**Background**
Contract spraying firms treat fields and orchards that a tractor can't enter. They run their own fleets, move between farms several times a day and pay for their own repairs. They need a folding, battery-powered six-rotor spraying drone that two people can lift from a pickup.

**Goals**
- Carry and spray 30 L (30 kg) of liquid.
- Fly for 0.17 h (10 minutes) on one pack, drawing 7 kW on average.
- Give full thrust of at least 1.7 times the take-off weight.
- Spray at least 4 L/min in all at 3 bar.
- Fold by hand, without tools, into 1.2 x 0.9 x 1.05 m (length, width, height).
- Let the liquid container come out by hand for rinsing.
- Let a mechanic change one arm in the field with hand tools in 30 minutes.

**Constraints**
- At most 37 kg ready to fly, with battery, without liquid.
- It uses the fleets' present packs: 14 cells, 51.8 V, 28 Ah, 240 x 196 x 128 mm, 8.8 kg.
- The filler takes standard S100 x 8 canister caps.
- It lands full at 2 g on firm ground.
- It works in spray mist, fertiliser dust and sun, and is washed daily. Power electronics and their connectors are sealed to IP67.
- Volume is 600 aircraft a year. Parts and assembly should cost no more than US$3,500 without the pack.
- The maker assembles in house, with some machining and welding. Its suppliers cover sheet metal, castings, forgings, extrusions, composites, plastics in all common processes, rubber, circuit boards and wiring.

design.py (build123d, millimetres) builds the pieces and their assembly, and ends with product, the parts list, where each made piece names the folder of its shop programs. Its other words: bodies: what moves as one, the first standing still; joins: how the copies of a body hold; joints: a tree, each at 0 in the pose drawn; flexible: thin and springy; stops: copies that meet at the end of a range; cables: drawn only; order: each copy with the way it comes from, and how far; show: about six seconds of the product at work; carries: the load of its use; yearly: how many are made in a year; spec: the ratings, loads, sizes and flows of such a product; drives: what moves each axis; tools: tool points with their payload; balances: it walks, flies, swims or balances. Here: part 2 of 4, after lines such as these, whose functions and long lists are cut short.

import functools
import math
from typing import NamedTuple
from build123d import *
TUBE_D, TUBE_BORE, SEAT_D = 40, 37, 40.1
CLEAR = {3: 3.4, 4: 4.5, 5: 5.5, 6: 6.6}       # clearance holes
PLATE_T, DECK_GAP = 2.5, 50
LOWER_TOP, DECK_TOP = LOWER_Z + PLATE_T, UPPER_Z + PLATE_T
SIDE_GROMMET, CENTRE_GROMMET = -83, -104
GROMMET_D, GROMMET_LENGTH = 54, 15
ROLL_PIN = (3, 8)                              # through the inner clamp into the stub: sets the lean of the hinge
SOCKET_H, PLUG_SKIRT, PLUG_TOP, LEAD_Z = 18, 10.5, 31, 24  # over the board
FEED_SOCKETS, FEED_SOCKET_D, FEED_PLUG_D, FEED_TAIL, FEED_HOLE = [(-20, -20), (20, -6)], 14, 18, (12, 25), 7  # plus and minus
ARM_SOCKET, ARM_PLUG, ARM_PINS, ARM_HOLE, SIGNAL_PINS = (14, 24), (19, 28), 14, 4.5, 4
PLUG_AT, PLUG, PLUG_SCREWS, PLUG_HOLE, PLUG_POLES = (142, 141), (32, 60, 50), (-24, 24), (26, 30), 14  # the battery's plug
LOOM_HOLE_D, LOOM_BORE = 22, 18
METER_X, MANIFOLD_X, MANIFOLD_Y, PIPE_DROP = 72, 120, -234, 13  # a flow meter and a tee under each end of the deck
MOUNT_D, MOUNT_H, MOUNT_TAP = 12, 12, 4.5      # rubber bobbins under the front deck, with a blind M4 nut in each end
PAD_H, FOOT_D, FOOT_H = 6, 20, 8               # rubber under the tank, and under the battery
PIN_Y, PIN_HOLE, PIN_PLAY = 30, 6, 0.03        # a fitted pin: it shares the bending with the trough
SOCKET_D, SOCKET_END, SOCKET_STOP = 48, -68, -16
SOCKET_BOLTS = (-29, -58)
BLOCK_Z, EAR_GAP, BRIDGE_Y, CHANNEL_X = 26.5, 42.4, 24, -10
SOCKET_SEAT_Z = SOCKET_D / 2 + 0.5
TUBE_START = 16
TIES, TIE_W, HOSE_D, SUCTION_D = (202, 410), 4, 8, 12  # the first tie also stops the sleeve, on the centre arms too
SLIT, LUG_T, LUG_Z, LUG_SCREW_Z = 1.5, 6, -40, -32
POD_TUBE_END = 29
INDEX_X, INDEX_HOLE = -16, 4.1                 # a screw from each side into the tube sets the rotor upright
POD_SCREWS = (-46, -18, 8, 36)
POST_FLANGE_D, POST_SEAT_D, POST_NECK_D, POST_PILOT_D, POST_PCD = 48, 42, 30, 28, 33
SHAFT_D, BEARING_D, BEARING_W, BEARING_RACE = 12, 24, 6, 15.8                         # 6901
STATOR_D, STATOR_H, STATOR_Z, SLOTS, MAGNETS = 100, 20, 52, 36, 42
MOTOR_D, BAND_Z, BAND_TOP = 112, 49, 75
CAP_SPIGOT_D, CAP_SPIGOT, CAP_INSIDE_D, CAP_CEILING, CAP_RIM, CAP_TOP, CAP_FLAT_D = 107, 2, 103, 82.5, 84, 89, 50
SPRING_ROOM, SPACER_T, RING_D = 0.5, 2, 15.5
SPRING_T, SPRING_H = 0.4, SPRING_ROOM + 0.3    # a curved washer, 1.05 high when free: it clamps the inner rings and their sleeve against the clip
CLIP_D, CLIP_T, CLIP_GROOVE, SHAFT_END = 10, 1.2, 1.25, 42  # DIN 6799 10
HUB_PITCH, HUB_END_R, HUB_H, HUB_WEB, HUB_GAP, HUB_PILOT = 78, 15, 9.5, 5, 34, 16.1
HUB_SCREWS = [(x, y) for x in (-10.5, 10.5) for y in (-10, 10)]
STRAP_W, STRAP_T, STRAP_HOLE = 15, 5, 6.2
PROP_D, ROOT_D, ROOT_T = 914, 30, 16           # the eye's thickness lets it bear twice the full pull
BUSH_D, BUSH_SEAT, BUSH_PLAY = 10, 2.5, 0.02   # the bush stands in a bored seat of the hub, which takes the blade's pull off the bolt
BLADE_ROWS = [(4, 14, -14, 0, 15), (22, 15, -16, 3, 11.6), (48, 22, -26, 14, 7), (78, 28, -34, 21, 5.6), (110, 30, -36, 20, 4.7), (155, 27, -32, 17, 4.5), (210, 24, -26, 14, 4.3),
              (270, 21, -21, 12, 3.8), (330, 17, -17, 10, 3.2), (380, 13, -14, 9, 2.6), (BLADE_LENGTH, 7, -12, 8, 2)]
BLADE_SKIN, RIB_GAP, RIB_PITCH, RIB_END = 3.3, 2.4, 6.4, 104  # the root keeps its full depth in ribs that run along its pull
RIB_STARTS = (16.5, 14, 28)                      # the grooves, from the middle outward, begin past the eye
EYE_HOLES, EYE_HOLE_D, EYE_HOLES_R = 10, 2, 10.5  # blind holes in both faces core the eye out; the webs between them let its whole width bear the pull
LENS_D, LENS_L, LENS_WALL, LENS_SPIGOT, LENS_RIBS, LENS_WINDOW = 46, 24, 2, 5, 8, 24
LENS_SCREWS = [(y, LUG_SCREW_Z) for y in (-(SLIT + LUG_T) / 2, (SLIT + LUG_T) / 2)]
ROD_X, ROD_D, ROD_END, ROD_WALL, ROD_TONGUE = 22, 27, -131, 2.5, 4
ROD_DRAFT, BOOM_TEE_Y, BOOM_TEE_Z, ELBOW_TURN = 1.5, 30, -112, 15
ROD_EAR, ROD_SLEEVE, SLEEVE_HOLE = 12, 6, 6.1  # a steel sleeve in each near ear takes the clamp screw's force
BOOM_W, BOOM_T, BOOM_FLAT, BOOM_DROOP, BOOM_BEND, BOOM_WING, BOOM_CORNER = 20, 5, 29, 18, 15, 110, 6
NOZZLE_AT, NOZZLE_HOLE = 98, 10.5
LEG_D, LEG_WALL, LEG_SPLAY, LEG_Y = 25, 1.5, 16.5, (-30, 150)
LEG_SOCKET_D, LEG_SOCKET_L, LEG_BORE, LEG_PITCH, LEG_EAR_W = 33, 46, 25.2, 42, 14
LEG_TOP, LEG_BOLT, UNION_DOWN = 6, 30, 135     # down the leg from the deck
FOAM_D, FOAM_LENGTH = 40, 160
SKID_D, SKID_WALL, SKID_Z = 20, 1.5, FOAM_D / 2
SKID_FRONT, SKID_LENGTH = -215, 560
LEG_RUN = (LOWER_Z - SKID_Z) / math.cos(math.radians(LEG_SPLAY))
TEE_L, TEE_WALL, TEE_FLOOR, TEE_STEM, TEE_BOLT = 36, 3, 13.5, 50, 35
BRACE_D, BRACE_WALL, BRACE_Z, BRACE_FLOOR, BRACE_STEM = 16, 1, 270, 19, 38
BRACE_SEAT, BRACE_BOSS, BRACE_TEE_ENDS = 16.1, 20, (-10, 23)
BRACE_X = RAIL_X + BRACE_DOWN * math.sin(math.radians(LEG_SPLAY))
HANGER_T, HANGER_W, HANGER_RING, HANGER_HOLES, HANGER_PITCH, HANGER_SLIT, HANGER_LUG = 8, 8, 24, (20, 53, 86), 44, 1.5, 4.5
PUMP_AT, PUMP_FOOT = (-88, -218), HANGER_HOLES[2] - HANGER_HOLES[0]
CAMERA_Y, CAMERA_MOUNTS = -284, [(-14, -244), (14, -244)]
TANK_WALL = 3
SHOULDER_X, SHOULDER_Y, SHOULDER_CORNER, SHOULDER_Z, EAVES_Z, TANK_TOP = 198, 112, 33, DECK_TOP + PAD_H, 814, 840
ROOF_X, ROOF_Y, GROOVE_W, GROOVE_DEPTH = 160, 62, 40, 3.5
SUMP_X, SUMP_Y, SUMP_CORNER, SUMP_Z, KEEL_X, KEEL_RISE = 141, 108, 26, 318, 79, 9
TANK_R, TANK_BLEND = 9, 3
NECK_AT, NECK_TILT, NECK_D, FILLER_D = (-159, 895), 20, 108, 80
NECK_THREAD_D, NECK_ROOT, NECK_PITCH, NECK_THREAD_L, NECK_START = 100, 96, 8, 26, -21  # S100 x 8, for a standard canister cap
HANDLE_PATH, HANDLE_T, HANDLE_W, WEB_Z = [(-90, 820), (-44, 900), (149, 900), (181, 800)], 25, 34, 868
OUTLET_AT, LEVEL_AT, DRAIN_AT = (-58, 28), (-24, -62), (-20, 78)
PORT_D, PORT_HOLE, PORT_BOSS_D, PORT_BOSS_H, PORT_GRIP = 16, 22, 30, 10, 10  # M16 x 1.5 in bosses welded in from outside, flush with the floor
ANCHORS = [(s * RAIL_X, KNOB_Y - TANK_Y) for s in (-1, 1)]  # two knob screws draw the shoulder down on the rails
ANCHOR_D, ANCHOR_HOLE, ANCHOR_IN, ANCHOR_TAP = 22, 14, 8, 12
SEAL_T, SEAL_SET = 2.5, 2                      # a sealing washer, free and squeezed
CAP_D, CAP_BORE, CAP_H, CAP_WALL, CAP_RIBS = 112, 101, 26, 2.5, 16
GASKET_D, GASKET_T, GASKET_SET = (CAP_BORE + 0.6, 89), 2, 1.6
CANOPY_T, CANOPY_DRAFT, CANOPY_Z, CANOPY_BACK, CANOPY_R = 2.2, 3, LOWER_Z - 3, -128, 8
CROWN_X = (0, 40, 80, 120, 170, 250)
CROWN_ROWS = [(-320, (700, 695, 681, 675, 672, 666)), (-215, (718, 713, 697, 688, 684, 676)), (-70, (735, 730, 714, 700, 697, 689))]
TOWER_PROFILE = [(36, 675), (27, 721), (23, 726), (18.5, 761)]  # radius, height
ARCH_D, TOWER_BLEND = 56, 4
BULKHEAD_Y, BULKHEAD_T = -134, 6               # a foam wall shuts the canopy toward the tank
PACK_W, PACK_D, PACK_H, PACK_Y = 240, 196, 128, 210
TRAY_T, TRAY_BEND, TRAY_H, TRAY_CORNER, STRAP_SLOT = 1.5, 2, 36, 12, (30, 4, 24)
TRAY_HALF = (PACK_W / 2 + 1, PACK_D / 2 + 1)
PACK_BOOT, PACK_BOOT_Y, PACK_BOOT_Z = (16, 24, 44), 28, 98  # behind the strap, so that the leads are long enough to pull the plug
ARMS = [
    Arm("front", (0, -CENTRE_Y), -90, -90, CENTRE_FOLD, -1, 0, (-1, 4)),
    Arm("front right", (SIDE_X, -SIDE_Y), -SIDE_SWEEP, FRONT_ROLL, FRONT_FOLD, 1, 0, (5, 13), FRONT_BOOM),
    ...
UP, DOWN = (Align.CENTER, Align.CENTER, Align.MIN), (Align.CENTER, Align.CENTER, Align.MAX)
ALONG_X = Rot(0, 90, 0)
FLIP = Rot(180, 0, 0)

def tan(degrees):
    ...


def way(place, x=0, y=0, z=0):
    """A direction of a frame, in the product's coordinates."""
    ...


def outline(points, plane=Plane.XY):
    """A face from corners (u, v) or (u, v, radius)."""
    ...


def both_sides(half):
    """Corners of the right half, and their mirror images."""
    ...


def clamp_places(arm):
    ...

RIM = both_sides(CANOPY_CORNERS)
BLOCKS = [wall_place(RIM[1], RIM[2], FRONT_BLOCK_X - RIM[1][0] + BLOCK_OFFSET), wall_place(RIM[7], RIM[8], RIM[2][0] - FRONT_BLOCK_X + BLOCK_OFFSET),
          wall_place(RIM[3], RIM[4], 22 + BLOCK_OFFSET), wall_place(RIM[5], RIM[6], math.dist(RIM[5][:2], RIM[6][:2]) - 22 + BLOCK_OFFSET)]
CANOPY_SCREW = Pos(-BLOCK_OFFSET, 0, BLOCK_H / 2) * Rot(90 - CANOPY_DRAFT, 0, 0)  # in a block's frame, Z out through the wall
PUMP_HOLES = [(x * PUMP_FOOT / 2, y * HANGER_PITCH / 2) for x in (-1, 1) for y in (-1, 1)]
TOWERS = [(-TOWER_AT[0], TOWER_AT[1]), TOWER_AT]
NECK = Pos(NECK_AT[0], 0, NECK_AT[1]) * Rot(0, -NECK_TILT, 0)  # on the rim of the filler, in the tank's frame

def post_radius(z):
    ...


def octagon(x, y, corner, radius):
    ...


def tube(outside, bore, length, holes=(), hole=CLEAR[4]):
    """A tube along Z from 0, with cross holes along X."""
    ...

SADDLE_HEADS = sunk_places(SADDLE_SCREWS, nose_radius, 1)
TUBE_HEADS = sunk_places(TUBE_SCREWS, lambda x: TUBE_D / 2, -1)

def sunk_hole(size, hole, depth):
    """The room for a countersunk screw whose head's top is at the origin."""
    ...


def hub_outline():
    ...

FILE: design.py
def make_prop_hub():
    """Screwed on the rotor cap; a blade turns on each end."""
    with BuildPart() as hub:
        extrude(hub_outline(), HUB_H)
        with Locations((0, 0, HUB_WEB)):
            Box(4 * HUB_END_R, HUB_GAP, HUB_H, align=UP, mode=Mode.SUBTRACT)
        Cylinder(HUB_PILOT / 2, 3 * HUB_H, mode=Mode.SUBTRACT)
        with Locations(*HUB_SCREWS):
            Cylinder(CLEAR[4] / 2, 3 * HUB_H, mode=Mode.SUBTRACT)
        with Locations((0, -HUB_PITCH / 2), (0, HUB_PITCH / 2)):
            Cylinder(3, 3 * HUB_H, mode=Mode.SUBTRACT)
            with Locations((0, 0, HUB_H - BUSH_SEAT)):
                Cylinder(BUSH_D / 2, HUB_H, align=UP, mode=Mode.SUBTRACT)
    return hub.part


def make_hub_strap():
    with BuildPart() as strap:
        with BuildSketch():
            SlotCenterToCenter(HUB_PITCH, STRAP_W, rotation=90)
            with Locations((0, -HUB_PITCH / 2), (0, HUB_PITCH / 2)):
                Circle(STRAP_HOLE / 2, mode=Mode.SUBTRACT)
        extrude(amount=STRAP_T)
    return strap.part


def blade_skins(row, hand):
    """Upper and lower skin of the aerofoil at one station, each from the leading to the trailing edge."""
    x, lead, trail, pitch, thick = row
    blend = min(1, (x - BLADE_ROWS[0][0]) / 70)  # from the oval shank into the aerofoil
    skins = []
    for side in (1, -1):
        points = []
        for u in (0, 0.02, 0.08, 0.2, 0.38, 0.58, 0.76, 0.9, 0.98, 1):
            y, oval = lead + (trail - lead) * u, 2 * math.sqrt(u * (1 - u))
            half = thick / 2 * oval * (1 + blend * 0.9 * (0.4 - u))
            camber = blend * 0.1 * (lead - trail) * u * (1 - u)
            points.append((x, hand * y, y * tan(pitch) + camber + side * half))
        skins.append(Edge.make_spline(points, parameters=list(range(len(points)))))
    return skins


def blade_root():
    with BuildPart() as root:
        revolve(outline([(0, -ROOT_T / 2), (ROOT_D / 2 - 0.5, -ROOT_T / 2), (ROOT_D / 2, 0), (ROOT_D / 2 - 0.5, ROOT_T / 2), (0, ROOT_T / 2)], Plane.XZ))
        split(bisect_by=Plane.YZ.offset(0.2 - ROOT_D / 2))  # a flat for the gate
    return root.part


@functools.cache
def solid_blade(hand):
    root = blade_root()
    with BuildPart() as piece:
        add(Solid.make_loft([Wire(blade_skins(row, hand)) for row in BLADE_ROWS]))
        add(root)
    return piece.part


def root_grooves(hand):
    solid, low = solid_blade(hand), -12
    flare = -2 * low * tan(0.6)
    with BuildSketch(Plane.XY.offset(low)) as plan:
        for k, start in enumerate(RIB_STARTS):
            with Locations(*[((start + RIB_END) / 2, s * (k + 0.5) * RIB_PITCH) for s in (-1, 1)]):
                SlotOverall(RIB_END - start, RIB_GAP + flare)
    with BuildPart() as grooves:
        extrude(plan.sketch, -2 * low, taper=0.6)
        add(Pos(0, 0, -BLADE_SKIN) * solid, mode=Mode.INTERSECT)
    return grooves.part


def blade(hand):
    solid, grooves = solid_blade(hand), root_grooves(hand)
    with BuildPart() as piece:
        add(solid)
        add(grooves, mode=Mode.SUBTRACT)
        Cylinder(BUSH_D / 2 + 0.1, 2 * ROOT_T, mode=Mode.SUBTRACT)
        with Locations(Pos(0, 0, BLADE_SKIN / 2), Pos(0, 0, -BLADE_SKIN / 2) * FLIP):
            with PolarLocations(EYE_HOLES_R, EYE_HOLES):
                Cone(EYE_HOLE_D / 2, EYE_HOLE_D / 2 + 0.1, ROOT_T / 2, align=UP, mode=Mode.SUBTRACT)
    return piece.part


def make_blade_ccw():
    return blade(1)


def make_blade_cw():
    return blade(-1)


def make_lamp_lens():
    """Clear cup on the housing's end, along Z from the face it sits on."""
    r, w, spigot = LENS_D / 2, LENS_WALL, TUBE_D / 2 - 0.1
    with BuildPart() as lens:
        revolve(outline([(spigot - 0.2, -LENS_SPIGOT), (spigot, 0), (r, 0), (r - 0.1, w + 0.5), (spigot + 0.4, w + 0.5), (spigot - 0.4, LENS_L - 8), (LENS_WINDOW / 2 + 1, LENS_L - 2), (LENS_WINDOW / 2, LENS_L), (0, LENS_L),
                         (0, LENS_L - w - 0.5), (LENS_WINDOW / 2 - 1, LENS_L - w - 1), (spigot - 0.4 - w, LENS_L - 9), (spigot - w + 0.3, -LENS_SPIGOT)], Plane.XZ))
        with BuildSketch(Plane.XY.offset(w)):
            with PolarLocations(spigot + 0.7, LENS_RIBS, 180 / LENS_RIBS):
                Rectangle(4, 2.6)
        extrude(amount=LENS_L - 11, taper=2)
        extrude(outline([(r - 2, -8), (-LUG_Z - 2, -8, 3), (-LUG_Z - 2, 8, 3), (r - 2, 8)]), w + 0.4, taper=2)
        with Locations(*[(-z, y) for y, z in LENS_SCREWS]):
            Cylinder(CLEAR[3] / 2, 10, mode=Mode.SUBTRACT)
    return lens.part


# ================================================================ spray boom
@functools.cache
def nozzle_post_moulding():
    fork = SLIT / 2 + LUG_T + ROD_TONGUE / 2
    with BuildPart() as post:
        with BuildSketch(Plane.XY.offset(LUG_Z)):
            RectangleRounded(43, ROD_D + 2, 4)
        extrude(amount=-3)
        with Locations((0, 0, LUG_Z - 1)):
            Cone(post_radius(ROD_END), post_radius(LUG_Z - 1), LUG_Z - 1 - ROD_END, align=DOWN)
        with Locations((0, 0, LUG_Z)):
            Cone(post_radius(ROD_END + 4) - ROD_WALL, ROD_D / 2 - ROD_WALL, LUG_Z - ROD_END - 4, align=DOWN, mode=Mode.SUBTRACT)
        with BuildSketch(Plane.XY.offset(LUG_Z)):
            with Locations(*[(x - ROD_X, s * fork) for x in POD_SCREWS[2:] for s in (-1, 1)]):
                Rectangle(ROD_EAR, ROD_TONGUE)
        extrude(amount=14, taper=0.5)
        with Locations((0, 0, ROD_END)):
            Cylinder(CLEAR[5] / 2, 10, mode=Mode.SUBTRACT)
    return post.part


def make_nozzle_post():
    """Its fork straddles the pod's clamp lugs; its foot carries the boom."""
    with BuildPart() as post:
        add(nozzle_post_moulding())
        with Locations(*[Pos(x - ROD_X, 0, LUG_SCREW_Z) * Rot(90, 0, 0) for x in POD_SCREWS[2:]]):
            Cylinder(CLEAR[4] / 2, ROD_D, mode=Mode.SUBTRACT)
            Cylinder(SLEEVE_HOLE / 2, ROD_D, align=UP, mode=Mode.SUBTRACT)
    return post.part


WING = Pos(BOOM_FLAT / 2, 0, -BOOM_BEND) * Rot(0, BOOM_DROOP, 0) * Pos(0, 0, BOOM_BEND)  # the boom's underside, where a wing begins
NOZZLE_SEATS = [Rot(0, 0, turn) * WING * Pos(NOZZLE_AT, 0) for turn in (0, 180)]


def make_boom():
    """A flat bar, its two wings bent down, with a nozzle at each end; a knock swivels it on its bolt."""
    with BuildPart() as boom:
        Box(BOOM_FLAT / 2, BOOM_W, BOOM_T, align=(Align.MIN, Align.CENTER, Align.MIN))
        revolve(boom.faces().sort_by(Axis.X)[-1], Axis((BOOM_FLAT / 2, 0, -BOOM_BEND), (0, 1, 0)), BOOM_DROOP)
        extrude(outline([(0, -BOOM_W / 2), (BOOM_WING, -BOOM_W / 2, BOOM_CORNER), (BOOM_WING, BOOM_W / 2, BOOM_CORNER), (0, BOOM_W / 2)], Plane(WING)), BOOM_T)
        with Locations(NOZZLE_SEATS[0]):
            Cylinder(NOZZLE_HOLE / 2, 4 * BOOM_T, mode=Mode.SUBTRACT)
        mirror(about=Plane.YZ)
        Cylinder(CLEAR[5] / 2, 4 * BOOM_T, mode=Mode.SUBTRACT)
    return boom.part


# ================================================================ landing gear
def leg_socket_section():
    with BuildSketch() as section:
        Circle(LEG_SOCKET_D / 2)
        RectangleRounded(LEG_EAR_W, LEG_PITCH + 12, 3)
        Circle(LEG_BORE / 2, mode=Mode.SUBTRACT)
    return section.face()


SOCKET_SEAT = Rot(0, LEG_SPLAY, 0)  # the deck's underside, in a leg's frame


def make_leg_socket():
    """An extruded eye with two ears, mitred to the splay of the leg, which runs down -Z."""
    with BuildPart() as socket:
        extrude(leg_socket_section().moved(Pos(0, 0, -LEG_SOCKET_L)), LEG_SOCKET_L + 10, dir=(0, 0, 1))
        split(bisect_by=Plane(SOCKET_SEAT), keep=Keep.BOTTOM)
        with Locations(*[SOCKET_SEAT * Pos(0, s * LEG_PITCH / 2, 1) for s in (-1, 1)]):
            Cylinder(2.5, 13, align=DOWN, mode=Mode.SUBTRACT)
        with Locations((0, 0, -LEG_BOLT)):
            Cylinder(CLEAR[4] / 2, 2 * LEG_SOCKET_D, rotation=(0, 90, 0), mode=Mode.SUBTRACT)
    return socket.part


LEG_LENGTH = round(LEG_RUN - LEG_TOP - TEE_FLOOR, 1)
LEG_HOLES = (TEE_BOLT - TEE_FLOOR, LEG_RUN - TEE_FLOOR - LEG_BOLT)
SKID_HOLES = [y - SKID_FRONT for y in LEG_Y]
BRACE_LENGTH = round(2 * (BRACE_X - BRACE_FLOOR) - 0.4, 1)


def make_leg():
    return tube(LEG_D, LEG_D - 2 * LEG_WALL, LEG_LENGTH, LEG_HOLES)


def make_skid():
    return tube(SKID_D, SKID_D - 2 * SKID_WALL, SKID_LENGTH, SKID_HOLES)


def make_cross_tube():
    return tube(BRACE_D, BRACE_D - 2 * BRACE_WALL, BRACE_LENGTH)


def make_skid_foam():
    return tube(FOAM_D, SKID_D, FOAM_LENGTH)


def tee_cores():
    """The tapered cores of a skid tee: two for the run along Y, and one for the stem along Z."""
    cores = []
    for place, size, length in ((Rot(-90, 0, 0), SKID_D, TEE_L / 2), (Rot(90, 0, 0), SKID_D, TEE_L / 2), (Pos(0, 0, TEE_FLOOR), LEG_D, TEE_STEM - TEE_FLOOR)):
        with BuildPart() as core:
            with Locations(place):
                Cone(size / 2 + 0.05, size / 2 + 0.05 + length * tan(0.6), length, align=UP)
            if size == LEG_D:  # cored out under the leg's shoulder
                with Locations((0, 0, TEE_FLOOR)):
                    Cone(LEG_D / 2 - 3.5, LEG_D / 2 - 1.5, TEE_FLOOR, align=DOWN)
                Cylinder(SKID_D / 2 + TEE_WALL - 0.5, TEE_L, rotation=(90, 0, 0), mode=Mode.SUBTRACT)
        cores.append(core.part)
    return cores


TEE_BOLTS = ((0, SKID_D), (TEE_BOLT, LEG_D))


def tee_moulding():
    cores, stem = tee_cores(), LEG_D / 2 + TEE_WALL
    with BuildPart() as tee:
        Cylinder(SKID_D / 2 + TEE_WALL, TEE_L, rotation=(90, 0, 0))
        revolve(outline([(0, 0), (SKID_D / 2 + TEE_WALL - 1, 0), (stem, TEE_FLOOR), (stem, TEE_STEM), (0, TEE_STEM)], Plane.XZ))
        for z, size in TEE_BOLTS:  # flat seats for heads and nuts
            with Locations(*[Pos(0, 0, z) * Rot(0, s * 90, 0) * Pos(0, 0, size / 2 + TEE_WALL + 0.5) for s in (-1, 1)]):
                Cone(5.5, 4.6, 2.5, align=DOWN)
        add(cores, mode=Mode.SUBTRACT)
    return tee.part


def make_skid_tee():
    with BuildPart() as tee:
        add(tee_moulding())
        with Locations(*[Pos(0, 0, z) * ALONG_X for z, size in TEE_BOLTS]):
            Cylinder(CLEAR[4] / 2, 2 * TEE_L, mode=Mode.SUBTRACT)
    return tee.part


def brace_tee_section():
    with BuildSketch() as section:
        Circle(LEG_D / 2 + TEE_WALL)
        with Locations((-BRACE_STEM, 0)):
            RectangleRounded(BRACE_STEM, BRACE_BOSS, 3, align=(Align.MIN, Align.CENTER))
        Circle(LEG_BORE / 2, mode=Mode.SUBTRACT)
    return section.face()


BRACE_WAY = Rot(0, LEG_SPLAY - 90, 0)  # the cross tube, in a leg's frame


def make_brace_tee():
    """An extruded eye, bonded on a front leg; the cross tube is bonded in its boss."""
    r, (low, high) = BRACE_SEAT / 2, BRACE_TEE_ENDS
    with BuildPart() as socket:
        revolve(outline([(0, BRACE_FLOOR - r * tan(31)), (r, BRACE_FLOOR), (r, 2 * BRACE_STEM), (0, 2 * BRACE_STEM)], Plane.XZ))
    with BuildPart() as tee:
        extrude(brace_tee_section().moved(Pos(0, 0, low)), high - low, dir=(0, 0, 1))
        add(BRACE_WAY * socket.part, mode=Mode.SUBTRACT)
    return tee.part


def hanger_outline():
    """A slit ring with a clamp lug above it and a long leg below."""
    with BuildSketch() as plan:
        Circle(HANGER_RING / 2)
        with Locations((0, -HANGER_HOLES[-1] - 7)):
            RectangleRounded(HANGER_W, HANGER_HOLES[-1] + 7, 2, align=(Align.CENTER, Align.MIN))
        RectangleRounded(HANGER_SLIT + 2 * HANGER_LUG, HANGER_RING / 2 + 8, 1.5, align=(Align.CENTER, Align.MIN))
        Circle(BRACE_D / 2 + 0.05, mode=Mode.SUBTRACT)
        Rectangle(HANGER_SLIT, HANGER_RING, align=(Align.CENTER, Align.MIN), mode=Mode.SUBTRACT)
    return plan.face()


HANGER_SCREW = HANGER_RING / 2 + 3.5


def make_hanger():
    """Clamps on the cross tube; a pair carries the radar, another the second pump."""
    with BuildPart() as hanger:
        extrude(hanger_outline(), HANGER_T / 2, both=True)
        with Locations(*[Pos(0, -y) * ALONG_X for y in HANGER_HOLES]):
            Cylinder(2, 2 * HANGER_W, mode=Mode.SUBTRACT)
        with Locations(Pos(0, HANGER_SCREW) * ALONG_X):
            Cylinder(CLEAR[3] / 2, 8, align=UP, mode=Mode.SUBTRACT)
            Cylinder(1.5, 8, align=DOWN, mode=Mode.SUBTRACT)
    return hanger.part


# ================================================================ tank
def inset(points, wall):
    """Corners of an anticlockwise outline moved in by wall, their radii following."""
    moved = []
    for before, p, after in zip(points[-1:] + points[:-1], points, points[1:] + points[:1]):
        a, b = Vector(p[0] - before[0], p[1] - before[1]).normalized(), Vector(after[0] - p[0], after[1] - p[1]).normalized()
        shift = Vector(-a.Y - b.Y, a.X + b.X) * (wall / (1 + a.dot(b)))
        radius = p[2] - math.copysign(wall, a.cross(b).Z) if len(p) > 2 and p[2] else 0
        moved.append((p[0] + shift.X, p[1] + shift.Y, radius))
    return moved


def sharp_edges(part, least=12):
    """Edges where two faces meet at more than a few degrees."""
    normals = {}
    for face in part.faces():
        for edge in face.edges():
            normals.setdefault(edge, []).append(face.normal_at(edge @ 0.5))
    return [edge for edge, pair in normals.items() if len(pair) == 2 and pair[0].get_angle(pair[1]) > least]


def neck_turn(root, crest):
    """One turn of the cap's thread."""
    with BuildPart() as ridge:
        sweep(outline([(root, -1.9), (crest, -0.8), (crest, 0.8), (root, 1.9)], Plane.XZ), Edge.make_helix(NECK_PITCH, NECK_PITCH, root), is_frenet=True)
    return ridge.part


@functools.cache
def tank_body(wall=0):
    """The tank's outside, or with wall the room inside it."""
    x, y, c, g, big = SHOULDER_X, SHOULDER_Y, SHOULDER_CORNER, GROOVE_W / 2, TANK_R + 5
    front = [(g - 6, -y + GROOVE_DEPTH, 10), (g + 4, -y, big), (x - c, -y, big), (x, -y + c, big)]
    plan = both_sides(front + [(p[0], -p[1], p[2]) for p in reversed(front)])
    with BuildPart() as shoulder:
        extrude(outline(inset(plan, wall), Plane.XY.offset(SHOULDER_Z - 10)), TANK_TOP - SHOULDER_Z + 20)
        with BuildPart(mode=Mode.INTERSECT):
            eaves = octagon(x + 19, y + 25, c + 12, 30)
            loft([outline(inset(eaves, wall * 2), Plane.XY.offset(EAVES_Z - 13)), outline(inset(octagon(ROOF_X, ROOF_Y, 14, 16), wall * 2), Plane.XY.offset(TANK_TOP))])
            extrude(outline(inset(eaves, wall * 2), Plane.XY.offset(EAVES_Z - 13)), SHOULDER_Z + wall - EAVES_Z + 13)
        if wall:
            split(bisect_by=Plane.XY.offset(TANK_TOP - wall), keep=Keep.BOTTOM)
        fillet(sharp_edges(shoulder.part), TANK_R - wall)
    with BuildPart() as sump:
        extrude(outline(inset(octagon(SUMP_X, SUMP_Y, SUMP_CORNER, big), wall), Plane.XY.offset(SUMP_Z - 5)), SHOULDER_Z - SUMP_Z + 25)
        keel = both_sides([(KEEL_X, SUMP_Z, 16), (KEEL_X + 16, SUMP_Z + KEEL_RISE, 16), (2 * SUMP_X, SUMP_Z + 4 * KEEL_RISE), (2 * SUMP_X, TANK_TOP)])  # the floor falls to a step in the middle
        extrude(outline(inset(keel, wall), Plane.XZ), 2 * SUMP_Y, both=True, mode=Mode.INTERSECT)
        fillet([e for e in sharp_edges(sump.part) if e.center().Z < SHOULDER_Z], TANK_R - wall)
    with BuildPart() as handle:
        with BuildLine(Plane.XZ) as path:
            FilletPolyline(*HANDLE_PATH, radius=24)
        with BuildSketch(Plane(path.wire() @ 0, x_dir=(0, 1, 0), z_dir=path.wire() % 0)):
            RectangleRounded(HANDLE_W - 2 * wall, HANDLE_T - 2 * wall, TANK_R - wall)
        sweep(path=path.wire())
    with BuildPart() as web:  # joins the handle to the neck
        (x0, z0), (x1, z1) = HANDLE_PATH[:2]
        crest = WEB_Z - wall
        extrude(outline([(x0 - 30, z0), (x0, z0), (x0 + (x1 - x0) * (crest - z0) / (z1 - z0), crest), (x0 - 30, crest)], Plane.XZ), HANDLE_W / 2 - wall, both=True)
        fillet(web.edges().filter_by(Axis.X).group_by(Axis.Z)[-1], TANK_R - wall)
    with BuildPart() as neck:
        base, top = NECK_D / 2 - wall, NECK_ROOT / 2 - wall
        revolve(outline([(0, -110), (base - 30, -110), (base, -90), (base, -NECK_THREAD_L - 3 - wall / 2), (top, -NECK_THREAD_L - wall / 2), (top, -wall), (0, -wall)], Plane.XZ))
    with BuildPart() as body:
        add([shoulder.part, sump.part, handle.part, web.part, NECK * neck.part])
        fillet([e for e in sharp_edges(body.part) if e.bounding_box().max.Z < TANK_TOP + 1], TANK_BLEND + wall)
        if not wall:
            add([NECK * Pos(0, 0, NECK_START + k * NECK_PITCH) * neck_turn(NECK_ROOT / 2 - 0.3, NECK_THREAD_D / 2) for k in (0, 1)])
    return body.part


def make_tank():
    """Drops through the frame, sits on its shoulder, and is screwed down there."""
    with BuildPart() as tank:
        add(tank_body())
        add(tank_body(TANK_WALL), mode=Mode.SUBTRACT)
        with Locations(NECK):
            Cylinder(FILLER_D / 2, 4 * TANK_WALL, mode=Mode.SUBTRACT)
        with Locations(*[(x, y, SUMP_Z) for x, y in (OUTLET_AT, LEVEL_AT, DRAIN_AT)]):
            Cylinder(PORT_HOLE / 2, 4 * TANK_WALL, mode=Mode.SUBTRACT)
        with Locations(*[(x, y, SHOULDER_Z) for x, y in ANCHORS]):
            Cylinder(ANCHOR_HOLE / 2, 4 * TANK_WALL, mode=Mode.SUBTRACT)
    return tank.part


def make_cap_gasket():
    return tube(*GASKET_D, GASKET_T)


# ================================================================ canopy
@functools.cache
def canopy_body(wall=0, below=0):
    """The canopy's outside, or with wall its inside; it runs on behind the trim line, and by below under the rim."""
    with BuildPart() as crown:
        for y, heights in CROWN_ROWS:
            with BuildSketch(Plane.XZ.offset(-y)):
                with BuildLine():
                    ridge = Spline(*[(s * x, z - wall) for s, row in ((-1, list(zip(CROWN_X, heights))[:0:-1]), (1, zip(CROWN_X, heights))) for x, z in row])
                    Polyline(ridge @ 1, (CROWN_X[-1], CANOPY_Z - 60), (-CROWN_X[-1], CANOPY_Z - 60), ridge @ 0)
                make_face()
        loft()
    with BuildPart() as body:
        extrude(outline(inset(RIM, wall - below * tan(CANOPY_DRAFT)), Plane.XY.offset(CANOPY_Z - below)), 140 + below, taper=CANOPY_DRAFT)
        add(crown.part, mode=Mode.INTERSECT)
        fillet([e for e in body.faces().sort_by(Axis.Z)[-1].edges() if e.center().Y < RIM[4][1] - 15], CANOPY_R - wall)
        (r0, z0), (r1, z1), (r2, z2), (r3, z3) = TOWER_PROFILE
        tower = outline(inset([(-wall, z0), (r0, z0), (r1, z1, 5), (r2, z2, 2), (r3, z3, 5), (-wall, z3)], wall), Plane.XZ)
        for x, y in TOWERS:
            revolve(tower.moved(Pos(x, y)), Axis((x, y, 0), (0, 0, 1)))
        fillet([e for e in sharp_edges(body.part) if any(math.dist(tuple(e.center())[:2], at) < r0 for at in TOWERS)], TOWER_BLEND + wall)
    return body.part


def make_canopy():
    with BuildPart() as canopy:
        add(canopy_body())
        add(canopy_body(CANOPY_T, 1), mode=Mode.SUBTRACT)
        split(bisect_by=Plane.XZ.offset(-CANOPY_BACK))
        for arm in ARMS:
            if arm.at[1] < 0:
                with BuildSketch(Plane(arm.level * Plane.YZ.location).offset(SIDE_GROMMET if arm.side else CENTRE_GROMMET)):
                    with Locations((0, -ARCH_D)):
                        SlotCenterToCenter(2 * ARCH_D, ARCH_D, rotation=90)
                extrude(amount=GROMMET_LENGTH, mode=Mode.SUBTRACT)
        with Locations(*[block * CANOPY_SCREW for block in BLOCKS]):
            Cylinder(CLEAR[3] / 2, 8, mode=Mode.SUBTRACT)
    return canopy.part

@functools.cache
def bulkhead_outline():
    """The canopy's inside over the deck, where the foam wall stands."""
    room, y, corners = canopy_body(CANOPY_T, 1), BULKHEAD_Y - BULKHEAD_T / 2, []
    for x in (0, 20, 40, 60, 80, 100, 120, 150, 190):
        corners.append((x, round(max(point.Z for point, _ in room.find_intersection_points(Axis((x, y, 0), (0, 0, 1)))), 1)))
    side = round(max(point.X for point, _ in room.find_intersection_points(Axis((0, y, DECK_TOP + 10), (1, 0, 0)))), 1)
    half = [(side, DECK_TOP), (side - 1, corners[-1][1] - 4), *corners[:0:-1]]
    return half + corners[:1] + [(-x, z) for x, z in reversed(half)]


def make_canopy_bulkhead():
    with BuildPart() as wall:
        extrude(outline(bulkhead_outline(), Plane.XZ), BULKHEAD_T)
    return wall.part


# ================================================================ bought parts
SOCKET_HEAD = {3: (5.5, 2.5), 4: (7, 3), 5: (8.5, 4), 6: (10, 5)}  # ISO 4762: head and key
BUTTON_HEAD = {3: (5.7, 1.65, 2), 4: (7.6, 2.2, 2.5), 6: (10.5, 3.3, 4)}  # ISO 7380: head, its height, and key
LOCKNUT = {4: (7, 3.2, 5), 5: (8, 4.7, 6.2)}  # across flats, height of the hexagon, height


def turned(points):
    """A plain round part from its (radius, height) outline."""
    with BuildPart() as part:
        revolve(outline(points, Plane.XZ))
    return part.part


def screw(size, length, head, top, key):
    with BuildPart() as part:
        revolve(outline([(0, -length), (size * 0.4, -length), (size / 2, size * 0.1 - length), *head, (0, top)], Plane.XZ))
        with BuildSketch(Plane.XY.offset(top)):
            RegularPolygon(key / 2, 6, major_radius=False)
        extrude(amount=-0.4 * size, mode=Mode.SUBTRACT)
    return part.part


def cap_screw(size, length):
    d, key = SOCKET_HEAD[size]
    return screw(size, length, [(size / 2, 0), (d / 2, 0), (d / 2, 0.9 * size), (d / 2 - 0.1 * size, size)], size, key)


def button_screw(size, length):
    d, h, key = BUTTON_HEAD[size]
    return screw(size, length, [(size / 2, 0), (d / 2, 0), (d / 2, 0.15 * h), (0.42 * d, 0.55 * h), (0.24 * d, h)], h, key)


def sunk_screw(size, length):
    r = 1.12 * size
    return screw(size, length, [(size / 2, size / 2 - r), (r, 0)], 0, BUTTON_HEAD[size][2])


def make_hinge_pin():
    """A shoulder screw; its shoulder ends just inside the second ear, so that the nut sets the friction."""
    d, h, key = BUTTON_HEAD[6]
    r = (PIN_HOLE - PIN_PLAY) / 2
    return screw(5, PIN_LENGTH, [(2.5, -PIN_SHOULDER), (r - 0.3, -PIN_SHOULDER), (r, 0.3 - PIN_SHOULDER), (r, 0), (d / 2, 0), (d / 2, 0.15 * h), (0.42 * d, 0.55 * h), (0.24 * d, h)], h, key)


PIN_SHOULDER, PIN_LENGTH = 2 * BLOCK_Z - 1, 62


def make_cable_grommet():
    """Z = 0 is the underside of the plate; its bead is pushed through from above."""
    bore, groove, lip = LOOM_BORE / 2, LOOM_HOLE_D / 2, LOOM_HOLE_D / 2 + 2.5
    return turned([(bore, -2), (groove - 0.3, -2), (groove + 0.8, 0), (groove, 0), (groove, PLATE_T), (lip, PLATE_T), (lip, PLATE_T + 2), (bore, PLATE_T + 2)])


def make_rubber_mount():
    with BuildPart() as mount:
        Cylinder(MOUNT_D / 2, MOUNT_H, align=UP)
        with Locations((0, 0, 0), (0, 0, MOUNT_H - MOUNT_TAP)):
            Cylinder(2, MOUNT_TAP, align=UP, mode=Mode.SUBTRACT)
    return mount.part


def make_battery_plug():
    """Both halves, mated; the lower one is screwed to the deck, and has a pair of leads for each board."""
    with BuildPart() as plug:
        add(case(*PLUG))
        with Locations(*[(0, y) for y in PLUG_SCREWS]):
            Cylinder(1.5, 8, align=UP, mode=Mode.SUBTRACT)
    return plug.part


def make_feed_socket():
    return turned([(0, 0), (FEED_SOCKET_D / 2, 0), (FEED_SOCKET_D / 2, SOCKET_H - 1), (FEED_SOCKET_D / 2 - 1, SOCKET_H), (0, SOCKET_H)])


def make_feed_plug():
    """Swivels on its socket; the crimped lead leaves along X. Z = 0 is the board's top."""
    r, bore = FEED_PLUG_D / 2, FEED_SOCKET_D / 2
    with BuildPart() as plug:
        revolve(outline([(0, SOCKET_H), (bore, SOCKET_H), (bore, PLUG_SKIRT + 0.5), (bore + 0.5, PLUG_SKIRT), (r, PLUG_SKIRT), (r, PLUG_TOP - 1), (r - 1, PLUG_TOP), (0, PLUG_TOP)], Plane.XZ))
        with Locations(Pos(bore - 2, 0, LEAD_Z + 0.5) * ALONG_X):
            Cylinder(FEED_TAIL[0] / 2, FEED_TAIL[1] - bore + 2, align=UP)
    return plug.part


def make_arm_plug():
    """Its leads leave along X. Z = 0 is the board's top."""
    body = case(*ARM_PLUG, PLUG_TOP - PLUG_SKIRT)
    with BuildPart() as plug:
        add(Pos(0, 0, PLUG_SKIRT) * body)
        with BuildSketch():
            RectangleRounded(*ARM_SOCKET, 4)
        extrude(amount=SOCKET_H, mode=Mode.SUBTRACT)
    return plug.part


SMALL_PLUG, SMALL_PLUG_IN = (10, 20), 5


def make_small_plug():
    """Its nose, at Z = 0, is pushed into its unit's socket."""
    r, length = SMALL_PLUG[0] / 2, SMALL_PLUG[1]
    return turned([(0, 0), (r, 0), (r, 8), (r - 1, 9), (r - 1.5, length), (0, length)])


def make_link_antenna():
    """Hangs from Z = 0; its threaded socket goes up through the deck."""
    with BuildPart() as antenna:
        revolve(outline([(0, 9), (3, 9), (3, 0), (6, 0), (6, -14), (4.5, -18), (4, -100, 2), (0, -100)], Plane.XZ))
    return antenna.part


def make_thin_nut():
    with BuildPart() as nut:
        with BuildSketch():
            RegularPolygon(5, 6, major_radius=False)
            Circle(3, mode=Mode.SUBTRACT)
        extrude(amount=3)
    return nut.part


def make_preload_washer():
    """A curved spring washer, drawn a few tenths into the ring that it presses on."""
    half, rise = RING_D / 2, SPRING_H - SPRING_T
    with BuildPart() as washer:
        with BuildSketch(Plane.XZ):
            with BuildLine():
                for z in (0, SPRING_T):
                    ThreePointArc((-half, z), (0, z + rise), (half, z))
                for x in (-half, half):
                    Line((x, 0), (x, SPRING_T))
            make_face()
        extrude(amount=RING_D, both=True)
        Cylinder(half - 0.05, 4 * SPRING_H, mode=Mode.INTERSECT)
        Cylinder(SHAFT_D / 2 + 0.1, 4 * SPRING_H, mode=Mode.SUBTRACT)
    return washer.part


def locknut(size):
    flats, hexagon, height = LOCKNUT[size]
    with BuildPart() as nut:
        with BuildSketch():
            RegularPolygon(flats / 2, 6, major_radius=False)
        extrude(amount=hexagon)
        Cylinder(flats * 0.46, height, align=UP)
        Cylinder(size / 2, height, align=UP, mode=Mode.SUBTRACT)
    return nut.part


def hex_spacer(length):
    with BuildPart() as spacer:
        with BuildSketch():
            RegularPolygon(2.75, 6, major_radius=False)
            Circle(1.5, mode=Mode.SUBTRACT)
        extrude(amount=length)
    return spacer.part


def o_ring(bore, cord):
    with BuildPart() as part:
        Torus((bore + cord) / 2, cord / 2)
    return part.part


def carbon_tube(start, end):
    with BuildPart() as part:
        with BuildSketch(Plane.YZ.offset(start)):
            Circle(TUBE_D / 2)
            Circle(TUBE_BORE / 2, mode=Mode.SUBTRACT)
        extrude(amount=end - start)
    return part.part


def stub_tube(reach, pin, leans):
    with BuildPart() as part:
        add(carbon_tube(-reach, SOCKET_STOP))
        with Locations(*[(x, 0) for x in SOCKET_BOLTS]):
            Cylinder(CLEAR[4] / 2, 2 * TUBE_D, mode=Mode.SUBTRACT)
        with Locations(*[Pos(pin, 0) * Rot(lean, 0, 0) for lean in leans]):
            Cylinder(ROLL_PIN[0] / 2 + 0.05, 2 * TUBE_D, mode=Mode.SUBTRACT)
    return part.part


def arm_tube(length, leans):
    hole = sunk_hole(3, CLEAR[3], 8)
    with BuildPart() as part:
        add(carbon_tube(TUBE_START, length + POD_TUBE_END))
        with Locations(*TUBE_HEADS):
            add(hole, mode=Mode.SUBTRACT)
        with Locations(*SADDLE_HEADS):
            Cylinder(CLEAR[3] / 2, 10, align=DOWN, mode=Mode.SUBTRACT)
        with Locations(*[Pos(length + INDEX_X, 0) * Rot(90 + lean, 0, 0) for lean in leans]):
            Cylinder(INDEX_HOLE / 2, 2 * TUBE_D, mode=Mode.SUBTRACT)
    return part.part


def make_cable_tie():
    """Round the arm tube, with an eye for the hose; along Z."""
    with BuildPart() as tie:
        with BuildSketch():
            Circle(TUBE_D / 2 + 1.2)
            with Locations((HOSE_EYE, 0)):
                Circle(HOSE_D / 2 + 1.5)
                Circle(HOSE_D / 2 + 0.3, mode=Mode.SUBTRACT)
            with Locations((0, TUBE_D / 2 + 2.5)):  # its head
                Rectangle(6, 4)
            Circle(TUBE_D / 2, mode=Mode.SUBTRACT)
        extrude(amount=TIE_W)
    return tie.part


HOSE_EYE = TUBE_D / 2 + HOSE_D / 2 + 1.5


def make_stator():
    """Wound laminations on a spoked hub"""
    with BuildPart() as stator:
        with BuildSketch(Plane.XY.offset(STATOR_Z)):
            Circle(STATOR_D / 2)
            with PolarLocations(STATOR_D / 2, SLOTS):
                Rectangle(5, 2, mode=Mode.SUBTRACT)
            Circle(35, mode=Mode.SUBTRACT)
        extrude(amount=STATOR_H)
        with BuildSketch(Plane.XY.offset(STATOR_Z - 2.5)):
            Circle(STATOR_D / 2 - 3)
            Circle(38, mode=Mode.SUBTRACT)
        extrude(amount=STATOR_H + 5)
        with BuildSketch(Plane.XY.offset(STATOR_Z)):
            Circle(POST_SEAT_D / 2 + 3)
            with PolarLocations(29, 6, 30):
                Rectangle(14, 5)
            Circle(POST_SEAT_D / 2 + 0.02, mode=Mode.SUBTRACT)
        extrude(amount=12)
    return stator.part


def make_magnet_ring():
    """The black band: a steel ring lined with magnets."""
    with BuildPart() as rotor:
        with BuildSketch(Plane.XY.offset(BAND_Z)):
            Circle(MOTOR_D / 2)
            Circle(CAP_SPIGOT_D / 2 + 0.02, mode=Mode.SUBTRACT)
        extrude(amount=BAND_TOP - BAND_Z)
        with BuildSketch(Plane.XY.offset(STATOR_Z)):
            with PolarLocations(STATOR_D / 2 + 2.5, MAGNETS):
                Rectangle(4, 6)
        extrude(amount=STATOR_H)
    return rotor.part


def case(length, width, height, corner=4):
    """A sealed module standing on Z = 0."""
    with BuildPart() as module:
        with BuildSketch():
            RectangleRounded(length, width, corner)
        extrude(amount=height)
        chamfer(module.faces().sort_by(Axis.Z)[-1].edges(), 1)
    return module.part


CONTROLLER = (68, 56, 14)
CONTROLLER_X = -14
PUMP_R, PUMP_AXIS, PUMP_PORT = 26, -30, (-36, -25, 48)  # under the foot's top; a port's Y, Z and reach
PUMP_THREAD, NUT_AT, NUT_L = 18, 36, 16        # M18 x 1.5 ports
PUMP_SOCKET = Pos(PUMP_R - SMALL_PLUG_IN, 18, PUMP_AXIS) * ALONG_X


def make_pump():
    """Its foot's top is Z = 0; the head looks along -Y, with a port on each side."""
    with BuildPart() as pump:
        with BuildSketch():
            RectangleRounded(PUMP_FOOT + 12, HANGER_PITCH + 12, 5)
            with Locations(*PUMP_HOLES):
                Circle(CLEAR[4] / 2, mode=Mode.SUBTRACT)
        extrude(amount=-3)
        with Locations((0, 18, PUMP_AXIS)):
            Cylinder(PUMP_R, 88, rotation=(90, 0, 0))
        with Locations((0, 0, -1)):
            Box(30, 50, 10, align=DOWN)
        with BuildSketch(Plane.XZ.offset(24)):
            with Locations((0, PUMP_AXIS + 2)):
                RectangleRounded(52, 54, 8)
        extrude(amount=22)
        with BuildSketch(Plane.XZ.offset(30)):
            with Locations((0, PUMP_AXIS - 14)):
                RectangleRounded(44, 34, 3)
        extrude(amount=28)
        with BuildSketch(Plane.XZ.offset(58)):  # the pressure switch's raised lid
            with Locations((0, PUMP_AXIS - 14)):
                RectangleRounded(30, 30, 2)
        extrude(amount=2)
        with Locations(*[Pos(x, -46, z) * Rot(90, 0, 0) for x, z in ((-19, -9), (0, -7), (19, -9))], Pos(0, -60, PUMP_AXIS - 18) * Rot(90, 0, 0)):
            Cylinder(3, 2, align=UP)
        with Locations(*[Pos(x, -58, PUMP_AXIS + z) * Rot(90, 0, 0) for x in (-18.5, 18.5) for z in (-14, -27)]):
            Cylinder(2, 1.5, align=UP)
        y, z, reach = PUMP_PORT
        with Locations((0, y, z)):
            Cylinder(PUMP_THREAD / 2, 2 * reach, rotation=(0, 90, 0))
            Cylinder(4.5, 2 * reach, rotation=(0, 90, 0), mode=Mode.SUBTRACT)
        with Locations(PUMP_SOCKET):
            Cylinder(SMALL_PLUG[0] / 2, SMALL_PLUG[1], align=UP, mode=Mode.SUBTRACT)
    return pump.part


def port_nut(hose):
    """A union nut; its cone, not drawn, grips a hose or stem of that size."""
    with BuildPart() as nut:
        with BuildSketch():
            RegularPolygon(11, 6, major_radius=False)
        extrude(amount=NUT_L)
        Cylinder(PUMP_THREAD / 2, NUT_L - 3, align=UP, mode=Mode.SUBTRACT)
        Cylinder(hose / 2, NUT_L, align=UP, mode=Mode.SUBTRACT)
    return nut.part


ELBOW_STEM, ELBOW_REACH = 30, 24


def make_suction_elbow():
    """Its stem stands on Z = 0 in the pump's inlet nut; the hose leaves along X."""
    with BuildPart() as elbow:
        revolve(outline([(0, 0), (SUCTION_D / 2, 0), (SUCTION_D / 2, 8), (8, 8), (8, ELBOW_STEM + 9, 6), (0, ELBOW_STEM + 9)], Plane.XZ))
        with Locations(Pos(0, 0, ELBOW_STEM) * ALONG_X):
            Cylinder(7.5, ELBOW_REACH, align=UP)
        with Locations(Pos(ELBOW_REACH, 0, ELBOW_STEM) * ALONG_X):
            Cylinder(9.5, 10, align=DOWN)
            Cylinder(4, ELBOW_REACH, align=DOWN, mode=Mode.SUBTRACT)
        Cylinder(4.5, ELBOW_STEM + 5, align=UP, mode=Mode.SUBTRACT)
    return elbow.part


def make_camera_lamp():
    """A reflector with four LEDs."""
    with BuildPart() as lamp:
        revolve(outline([(0, 0), (9.4, 0), (9.4, 3.5), (8.4, 3.5), (7, 2), (0, 2)], Plane.XZ))
        with Locations((0, 0, 2)):
            with GridLocations(5, 5, 2, 2):
                Cone(2.2, 1.5, 1.4, align=UP)
    return lamp.part


def make_camera():
    """A camera between two lamps, on its bracket; Z = 0 is the bracket's top."""
    with BuildPart() as camera:
        with BuildSketch(Plane.XZ.offset(-16)):
            with Locations((0, -32)):
                RectangleRounded(106, 32, 15)
        extrude(amount=32)
        fillet(camera.faces().sort_by(Axis.Y)[0].edges(), 3)
        with Locations((0, 12, -2)):
            Box(30, 4, 16, align=DOWN)
        with BuildSketch():
            with Locations((0, 28)):
                Rectangle(32, 36)
            with Locations((0, CAMERA_MOUNTS[0][1] - CAMERA_Y)):
                RectangleRounded(42, 14, 4)
            with Locations(*[(x, y - CAMERA_Y) for x, y in CAMERA_MOUNTS]):
                Circle(CLEAR[4] / 2, mode=Mode.SUBTRACT)
        extrude(amount=-2)
        with Locations(Pos(0, -16, -32) * Rot(90, 0, 0)):
            Cylinder(9, 4, align=UP)
        with Locations(*CAMERA_LAMPS):
            Cylinder(9.5, 2, align=UP, mode=Mode.SUBTRACT)
    return camera.part


CAMERA_LAMPS = [Pos(x, -14, -32) * Rot(90, 0, 0) for x in (-37, 37)]
RADAR = (62, 70, 16)


def make_radar():
    """Its back is Z = 0; the first pair of screws is on Y = 0."""
    drop = HANGER_HOLES[2] - HANGER_HOLES[1]
    with BuildPart() as radar:
        with BuildSketch():
            with Locations((0, 6 - RADAR[1] / 2)):
                RectangleRounded(*RADAR[:2], 4)
        extrude(amount=RADAR[2])
        with BuildSketch(Plane.XY.offset(RADAR[2])):
            with Locations((0, 6 - RADAR[1] / 2)):
                RectangleRounded(RADAR[0] - 6, RADAR[1] - 6, 2)
        extrude(amount=-0.6, mode=Mode.SUBTRACT)
        with Locations(*[(s * HANGER_PITCH / 2, y, RADAR[2]) for s in (-1, 1) for y in (0, -drop)]):
            CounterBoreHole(CLEAR[4] / 2, 4.2, RADAR[2] - 12)
    return radar.part


NOZZLE_STUD = 14


def make_nozzle():
    """Z = 0 bears on the boom; the anti-drip valve stands out along +X."""
    with BuildPart() as nozzle:
        revolve(outline([(2.5, NOZZLE_STUD), (5, NOZZLE_STUD), (5, 0), (10, 0), (10, -24), (8, -26), (8, -36), (2.5, -36)], Plane.XZ))
        with Locations(Pos(6, 0, -17) * ALONG_X):
            Cylinder(7, 34, align=UP)
        with Locations(Pos(12, 0, -17) * ALONG_X):
            Cylinder(12, 13, align=UP)
            with PolarLocations(12, 8):  # grips on the valve's nut
                Box(2.4, 3, 13, align=UP)
    return nozzle.part


def make_nozzle_cap():
    with BuildPart() as cap:
        revolve(outline([(8, -31), (13, -31), (13, -41), (10, -44), (5, -44), (4, -49), (0.4, -49), (2.5, -44), (2.5, -36), (8, -36)], Plane.XZ))
        with Locations((-12, 0, -37), (12, 0, -37)):
            Box(7, 4, 10)
    return cap.part


PORT_REACH, ELBOW_H = 21, 17


def push_in(mouths):
    """Push-in sockets for the 8 mm hose that meet at the origin, each along the Z of its frame."""
    with BuildPart() as fitting:
        with Locations(*mouths):
            Cylinder(6, PORT_REACH - 8, align=UP)
        with Locations(*[mouth * Pos(0, 0, PORT_REACH) for mouth in mouths]):
            Cylinder(7.5, 9, align=DOWN)
        Box(13, 13, 13)
        with Locations(*[mouth * Pos(0, 0, 3) for mouth in mouths]):
            Cylinder(2.5, PORT_REACH, align=UP, mode=Mode.SUBTRACT)
        Box(7, 7, 7, mode=Mode.SUBTRACT)
    return fitting.part


RUN = [Rot(0, -90, 0), ALONG_X]


def make_hose_elbow():
    """Screws on the nozzle; its hose leaves along -X."""
    head = push_in(RUN[:1])
    with BuildPart() as elbow:
        with BuildSketch():
            RegularPolygon(7, 6, major_radius=False)
        extrude(amount=ELBOW_H - 6)
        with Locations((0, 0, ELBOW_H)):
            add(head)
        Cylinder(5, 11, align=UP, mode=Mode.SUBTRACT)
        Cylinder(2.4, ELBOW_H, align=UP, mode=Mode.SUBTRACT)
    return elbow.part


def on_a_clip(mouths, low, high):
    """A push-in fitting whose clip goes round a post of those two radii."""
    body = push_in(mouths)
    with BuildPart() as fitting:
        add(body)
        with Locations((0, -6, 0)):
            Box(8, BOOM_TEE_Y - 10, 8, align=(Align.CENTER, Align.MAX, Align.CENTER))
        with Locations((0, -BOOM_TEE_Y, 0)):
            Cylinder(high + 2, 8)
            add(turned([(0, -4), (low, -4), (high, 4), (0, 4)]), mode=Mode.SUBTRACT)
    return fitting.part


def make_boom_tee():
    """Its branch looks up; its clip goes round the nozzle post."""
    return on_a_clip([*RUN, Pos()], post_radius(BOOM_TEE_Z - 4), post_radius(BOOM_TEE_Z + 4))


def make_leg_union():
    return on_a_clip(RUN, LEG_D / 2, LEG_D / 2)


def make_deck_tee():
    """Its branch looks along +Y; its boss takes an M3 screw from above."""
    body = push_in([*RUN, Rot(-90, 0, 0)])
    with BuildPart() as tee:
        add(body)
        with Locations((0, 0, PIPE_DROP)):
            Cylinder(5, 7, align=DOWN)
            Cylinder(1.5, 8, align=DOWN, mode=Mode.SUBTRACT)
    return tee.part


def make_flow_meter():
    body = push_in(RUN)
    with BuildPart() as meter:
        add(body)
        with Locations((0, 0, PIPE_DROP)):
            Cylinder(13, 22, align=DOWN)
            Cylinder(1.5, 8, align=DOWN, mode=Mode.SUBTRACT)
        Cylinder(2.5, 2 * PORT_REACH, rotation=(0, 90, 0), mode=Mode.SUBTRACT)
    return meter.part


OUTLET_NOSE, OUTLET_DROP, OUTLET_REACH, LEVEL_DROP = 34, 58, 25, 10


def make_sump_boss():
    """Spin-welded under the floor, which is Z = 0."""
    r = PORT_D / 2
    return turned([(r, TANK_WALL), (PORT_HOLE / 2, TANK_WALL), (PORT_HOLE / 2, 0), (PORT_BOSS_D / 2, 0), (PORT_BOSS_D / 2, -PORT_BOSS_H), (r, -PORT_BOSS_H)])


def make_tank_anchor():
    """Spin-welded under the shoulder, which is Z = 0; its thread is blind."""
    return turned([(0, ANCHOR_IN), (ANCHOR_HOLE / 2, ANCHOR_IN), (ANCHOR_HOLE / 2, 0), (ANCHOR_D / 2, 0), (ANCHOR_D / 2, -PAD_H), (3, -PAD_H), (3, ANCHOR_TAP - PAD_H), (0, ANCHOR_TAP - PAD_H)])


KNOB_LENGTH = 65


def make_knob_screw():
    with BuildPart() as knob:
        revolve(outline([(0, -KNOB_LENGTH), (2.4, -KNOB_LENGTH), (3, 0.6 - KNOB_LENGTH), (3, 0), (6, 0), (6, 12), (14, 14), (14, 24, 2), (0, 24)], Plane.XZ))
        with PolarLocations(16, 6):
            Cylinder(5, 24, align=UP, mode=Mode.SUBTRACT)
    return knob.part


def sump_fitting(below, above=((0, PORT_GRIP),)):
    """Screws into a sump boss from outside, on a sealing washer; Z = 0 is the boss's face."""
    with BuildPart() as fitting:
        revolve(outline([*below, (13, -SEAL_SET - 2), (13, -SEAL_SET), (PORT_D / 2, -SEAL_SET), (PORT_D / 2, PORT_GRIP), *above], Plane.XZ))
        with BuildSketch(Plane.XY.offset(-SEAL_SET - 2)):
            RegularPolygon(11, 6, major_radius=False)
            Circle(7, mode=Mode.SUBTRACT)
        extrude(amount=-6)
    return fitting.part


def make_tank_outlet():
    """The tank's half of a quick coupling; its poppet, which shuts when the hose half comes off, isn't drawn"""
    return sump_fitting([(5, -OUTLET_NOSE), (7, -OUTLET_NOSE), (8, 1 - OUTLET_NOSE), (8, -SEAL_SET - 2)], [(5, PORT_GRIP)])


def make_suction_coupling():
    """The hose half, with its thumb latch; a push-in socket looks along each way of Y."""
    with BuildPart() as coupling:
        revolve(outline([(8, -14), (12, -14), (12, -40), (10, -44), (10, -OUTLET_DROP - 10), (0, -OUTLET_DROP - 10), (0, -OUTLET_NOSE), (8, -OUTLET_NOSE)], Plane.XZ))
        with Locations((-14, 0, -21)):
            Box(6, 12, 10)
        with Locations((0, 0, -OUTLET_DROP)):
            Cylinder(8.5, 2 * OUTLET_REACH, rotation=(90, 0, 0))
            Cylinder(4.5, 2 * OUTLET_REACH, rotation=(90, 0, 0), mode=Mode.SUBTRACT)
        with Locations((0, 0, -OUTLET_DROP - 5)):
            Cylinder(5, OUTLET_DROP, align=UP, mode=Mode.SUBTRACT)
    return coupling.part


def make_level_switch():
    """Its float passes through the boss's thread; its socket looks down."""
    socket = [(0, SMALL_PLUG_IN - LEVEL_DROP), (SMALL_PLUG[0] / 2, SMALL_PLUG_IN - LEVEL_DROP), (SMALL_PLUG[0] / 2, -LEVEL_DROP)]
    return sump_fitting([*socket, (8, -LEVEL_DROP), (8, -SEAL_SET - 2)], [(3, PORT_GRIP), (3, 18), (6.5, 18), (6.5, 34), (0, 34)])


def make_drain_plug():
    return sump_fitting([(0, -LEVEL_DROP), (8, -LEVEL_DROP), (8, -SEAL_SET - 2)])


def make_strainer():
    """A basket in the filler; the mesh in its windows isn't drawn"""
    r = FILLER_D / 2
    with BuildPart() as basket:
        revolve(outline([(0, -45), (33, -45), (r - 0.5, 0), (r + 3, 0), (r + 3, 1.2), (r - 1.5, 1.2), (32, -44), (0, -44)], Plane.XZ))
        with Locations((0, 0, -24)):
            with PolarLocations(r - 4, 8):
                Box(14, 18, 30, mode=Mode.SUBTRACT)
    return basket.part


def make_e_clip():
    with BuildPart() as clip:
        with BuildSketch():
            Circle(CLIP_D)
            Circle(CLIP_D / 2, mode=Mode.SUBTRACT)
            Rectangle(CLIP_D, 8.4, align=(Align.MIN, Align.CENTER), mode=Mode.SUBTRACT)
        extrude(amount=CLIP_T)
    return clip.part


def make_filler_cap():
    """Z = 0 is the inside of its top."""
    r, bore, skirt = CAP_D / 2 - 1.5, CAP_BORE / 2, CAP_H - CAP_WALL
    ridge = neck_turn(bore + 0.3, NECK_ROOT / 2 + 0.3)
    with BuildPart() as cap:
        revolve(outline([(4, 0), (bore, 0), (bore, -skirt), (r, -skirt), (r - 0.6, CAP_WALL, 1.5), (4, CAP_WALL)], Plane.XZ))
        with BuildSketch(Plane.XY.offset(-skirt)):
            with PolarLocations(r - 0.2, CAP_RIBS):
                RectangleRounded(3.6, 11, 1.2)
        extrude(amount=skirt - 1, taper=1.5)
        with Locations((0, 0, NECK_START + NECK_PITCH - GASKET_SET - 2.7)):
            add(ridge)
    return cap.part


def make_antenna():
    with BuildPart() as antenna:
        revolve(outline([(0, 0), (6, 0), (6, 26), (13.5, 26), (13.5, 82, 4), (0, 82)], Plane.XZ))
        Cylinder(1.5, 8, align=UP, mode=Mode.SUBTRACT)
    return antenna.part


def make_battery():
    with BuildPart() as pack:
        Box(PACK_W, PACK_D, PACK_H, align=UP)
        fillet(pack.edges(), 8)
        with Locations((PACK_W / 2, PACK_BOOT_Y, PACK_BOOT_Z)):  # where its leads come out
            Box(*PACK_BOOT, align=(Align.MIN, Align.MIN, Align.CENTER))
    return pack.part


PACK_Z = TRAY_T + FOOT_H


def make_battery_strap():
    """Over the pack, hooked through the tray's slots."""
    t, inner, outer, top, slot = 1.5, TRAY_HALF[0] - 0.5, TRAY_HALF[0] + TRAY_T, PACK_Z + PACK_H, STRAP_SLOT[2] + STRAP_SLOT[1] / 2
    half = [(PACK_W / 2, top, 8), (PACK_W / 2, TRAY_H + 8), (outer, TRAY_H + 1), (outer, slot), (inner, slot), (inner, slot - t), (outer + t, slot - t), (outer + t, TRAY_H + 1.5), (PACK_W / 2 + t, TRAY_H + 8.5), (PACK_W / 2 + t, top + t, 8 + t)]
    with BuildPart() as strap:
        extrude(outline(half + [(-p[0], *p[1:]) for p in reversed(half[-1:])] + [(-p[0], *p[1:]) for p in reversed(half[:-1])], Plane.XZ), 12.5, both=True)
    return strap.part


def make_cap_vent():
    """The cap's breather, barbed into its top, with an eye for the tether."""
    with BuildPart() as vent:
        revolve(outline([(1, -3), (3.6, -3), (4.5, 0), (4.02, 0), (4.02, CAP_WALL), (9, CAP_WALL), (9, CAP_WALL + 3), (1, CAP_WALL + 3)], Plane.XZ))
        with Locations((22, 0, CAP_WALL)):
            Box(34, 6, 2.5, align=UP)
        with Locations((36, 0, CAP_WALL + 7.5)):
            Torus(5, 1.4, rotation=(90, 0, 0))
    return vent.part


# ================================================================ where every copy goes
PLACES = {}


def fit(piece, *places):
    """Books copies of a piece, and gives their names."""
    booked = PLACES.setdefault(piece, [])
    booked += places
    return [f"{piece}-{k + 1}" for k in range(len(booked) - len(places), len(booked))]


def put(copies, place, x=0, y=0, z=0, travel=30, **more):
    """A step of the assembly: the copies come from that direction of that frame."""
    return {"put": copies, "from": way(place, x, y, z), "travel": travel, **more}


def group(name, steps):
    return {"group": name, "steps": steps}


def bolted(bolt, size, places, grip):
    """Bolts whose heads bear at places, locknuts grip further on, and the steps that fit them."""
    bolts, nuts = fit(bolt, *places), fit(f"Locknut M{size}", *[p * Pos(0, 0, -grip) * FLIP for p in places])
    return bolts + nuts, [put(bolts, places[0], z=1, travel=grip + 15), put(nuts, places[0], z=-1, travel=14)]


WORLD = Pos(0, 0, 0)
UNFOLDED = {f"{arm.name} fold": -arm.fold for arm in ARMS}
BODIES, JOINS, JOINTS, STOPS, DRIVES = {"frame": []}, [], [], [], []
ASIDE, STUBS_IN = [], []


def join(how, first, *others):
    JOINS.extend([a, b, how] for a in first for b in sum(others, []))


def fit_stub(arm):
    """The stub tube with its hinge socket and grommet, in two clamps."""
    stub, up = arm.stub, arm.upright
    tube_, socket = fit(f"{arm.kind} stub", stub), fit("Hinge socket", stub)
    grommet = fit("Root grommet", stub * Pos(SIDE_GROMMET if arm.side else CENTRE_GROMMET, 0) * ALONG_X)
    _, bolting = bolted("Cap screw M4x55", 4, [up * Pos(x, 0, SOCKET_SEAT_Z) for x in SOCKET_BOLTS], 2 * SOCKET_SEAT_Z)
    clamps = fit("Root clamp", *[place * Plane.YZ.location for place in clamp_places(arm)])
    pin = fit("Roll pin", clamp_places(arm)[1] * Pos(0, 0, DECK_GAP / 2 - ROLL_PIN[1]))
    join("glue", tube_, socket, grommet, clamps)
    join("clamp", tube_, clamps)
    join("press", clamps[1:], pin)
    ASIDE.append(group(f"{arm.name} stub", [{"put": socket}, put(tube_, stub, x=-1, travel=60), *bolting, put(grommet + clamps[::-1], stub, x=-1, travel=140), put(pin, WORLD, z=1, travel=12)]))
    STUBS_IN.append(put([f"@{arm.name} stub"], WORLD, z=1, travel=70))
    return socket
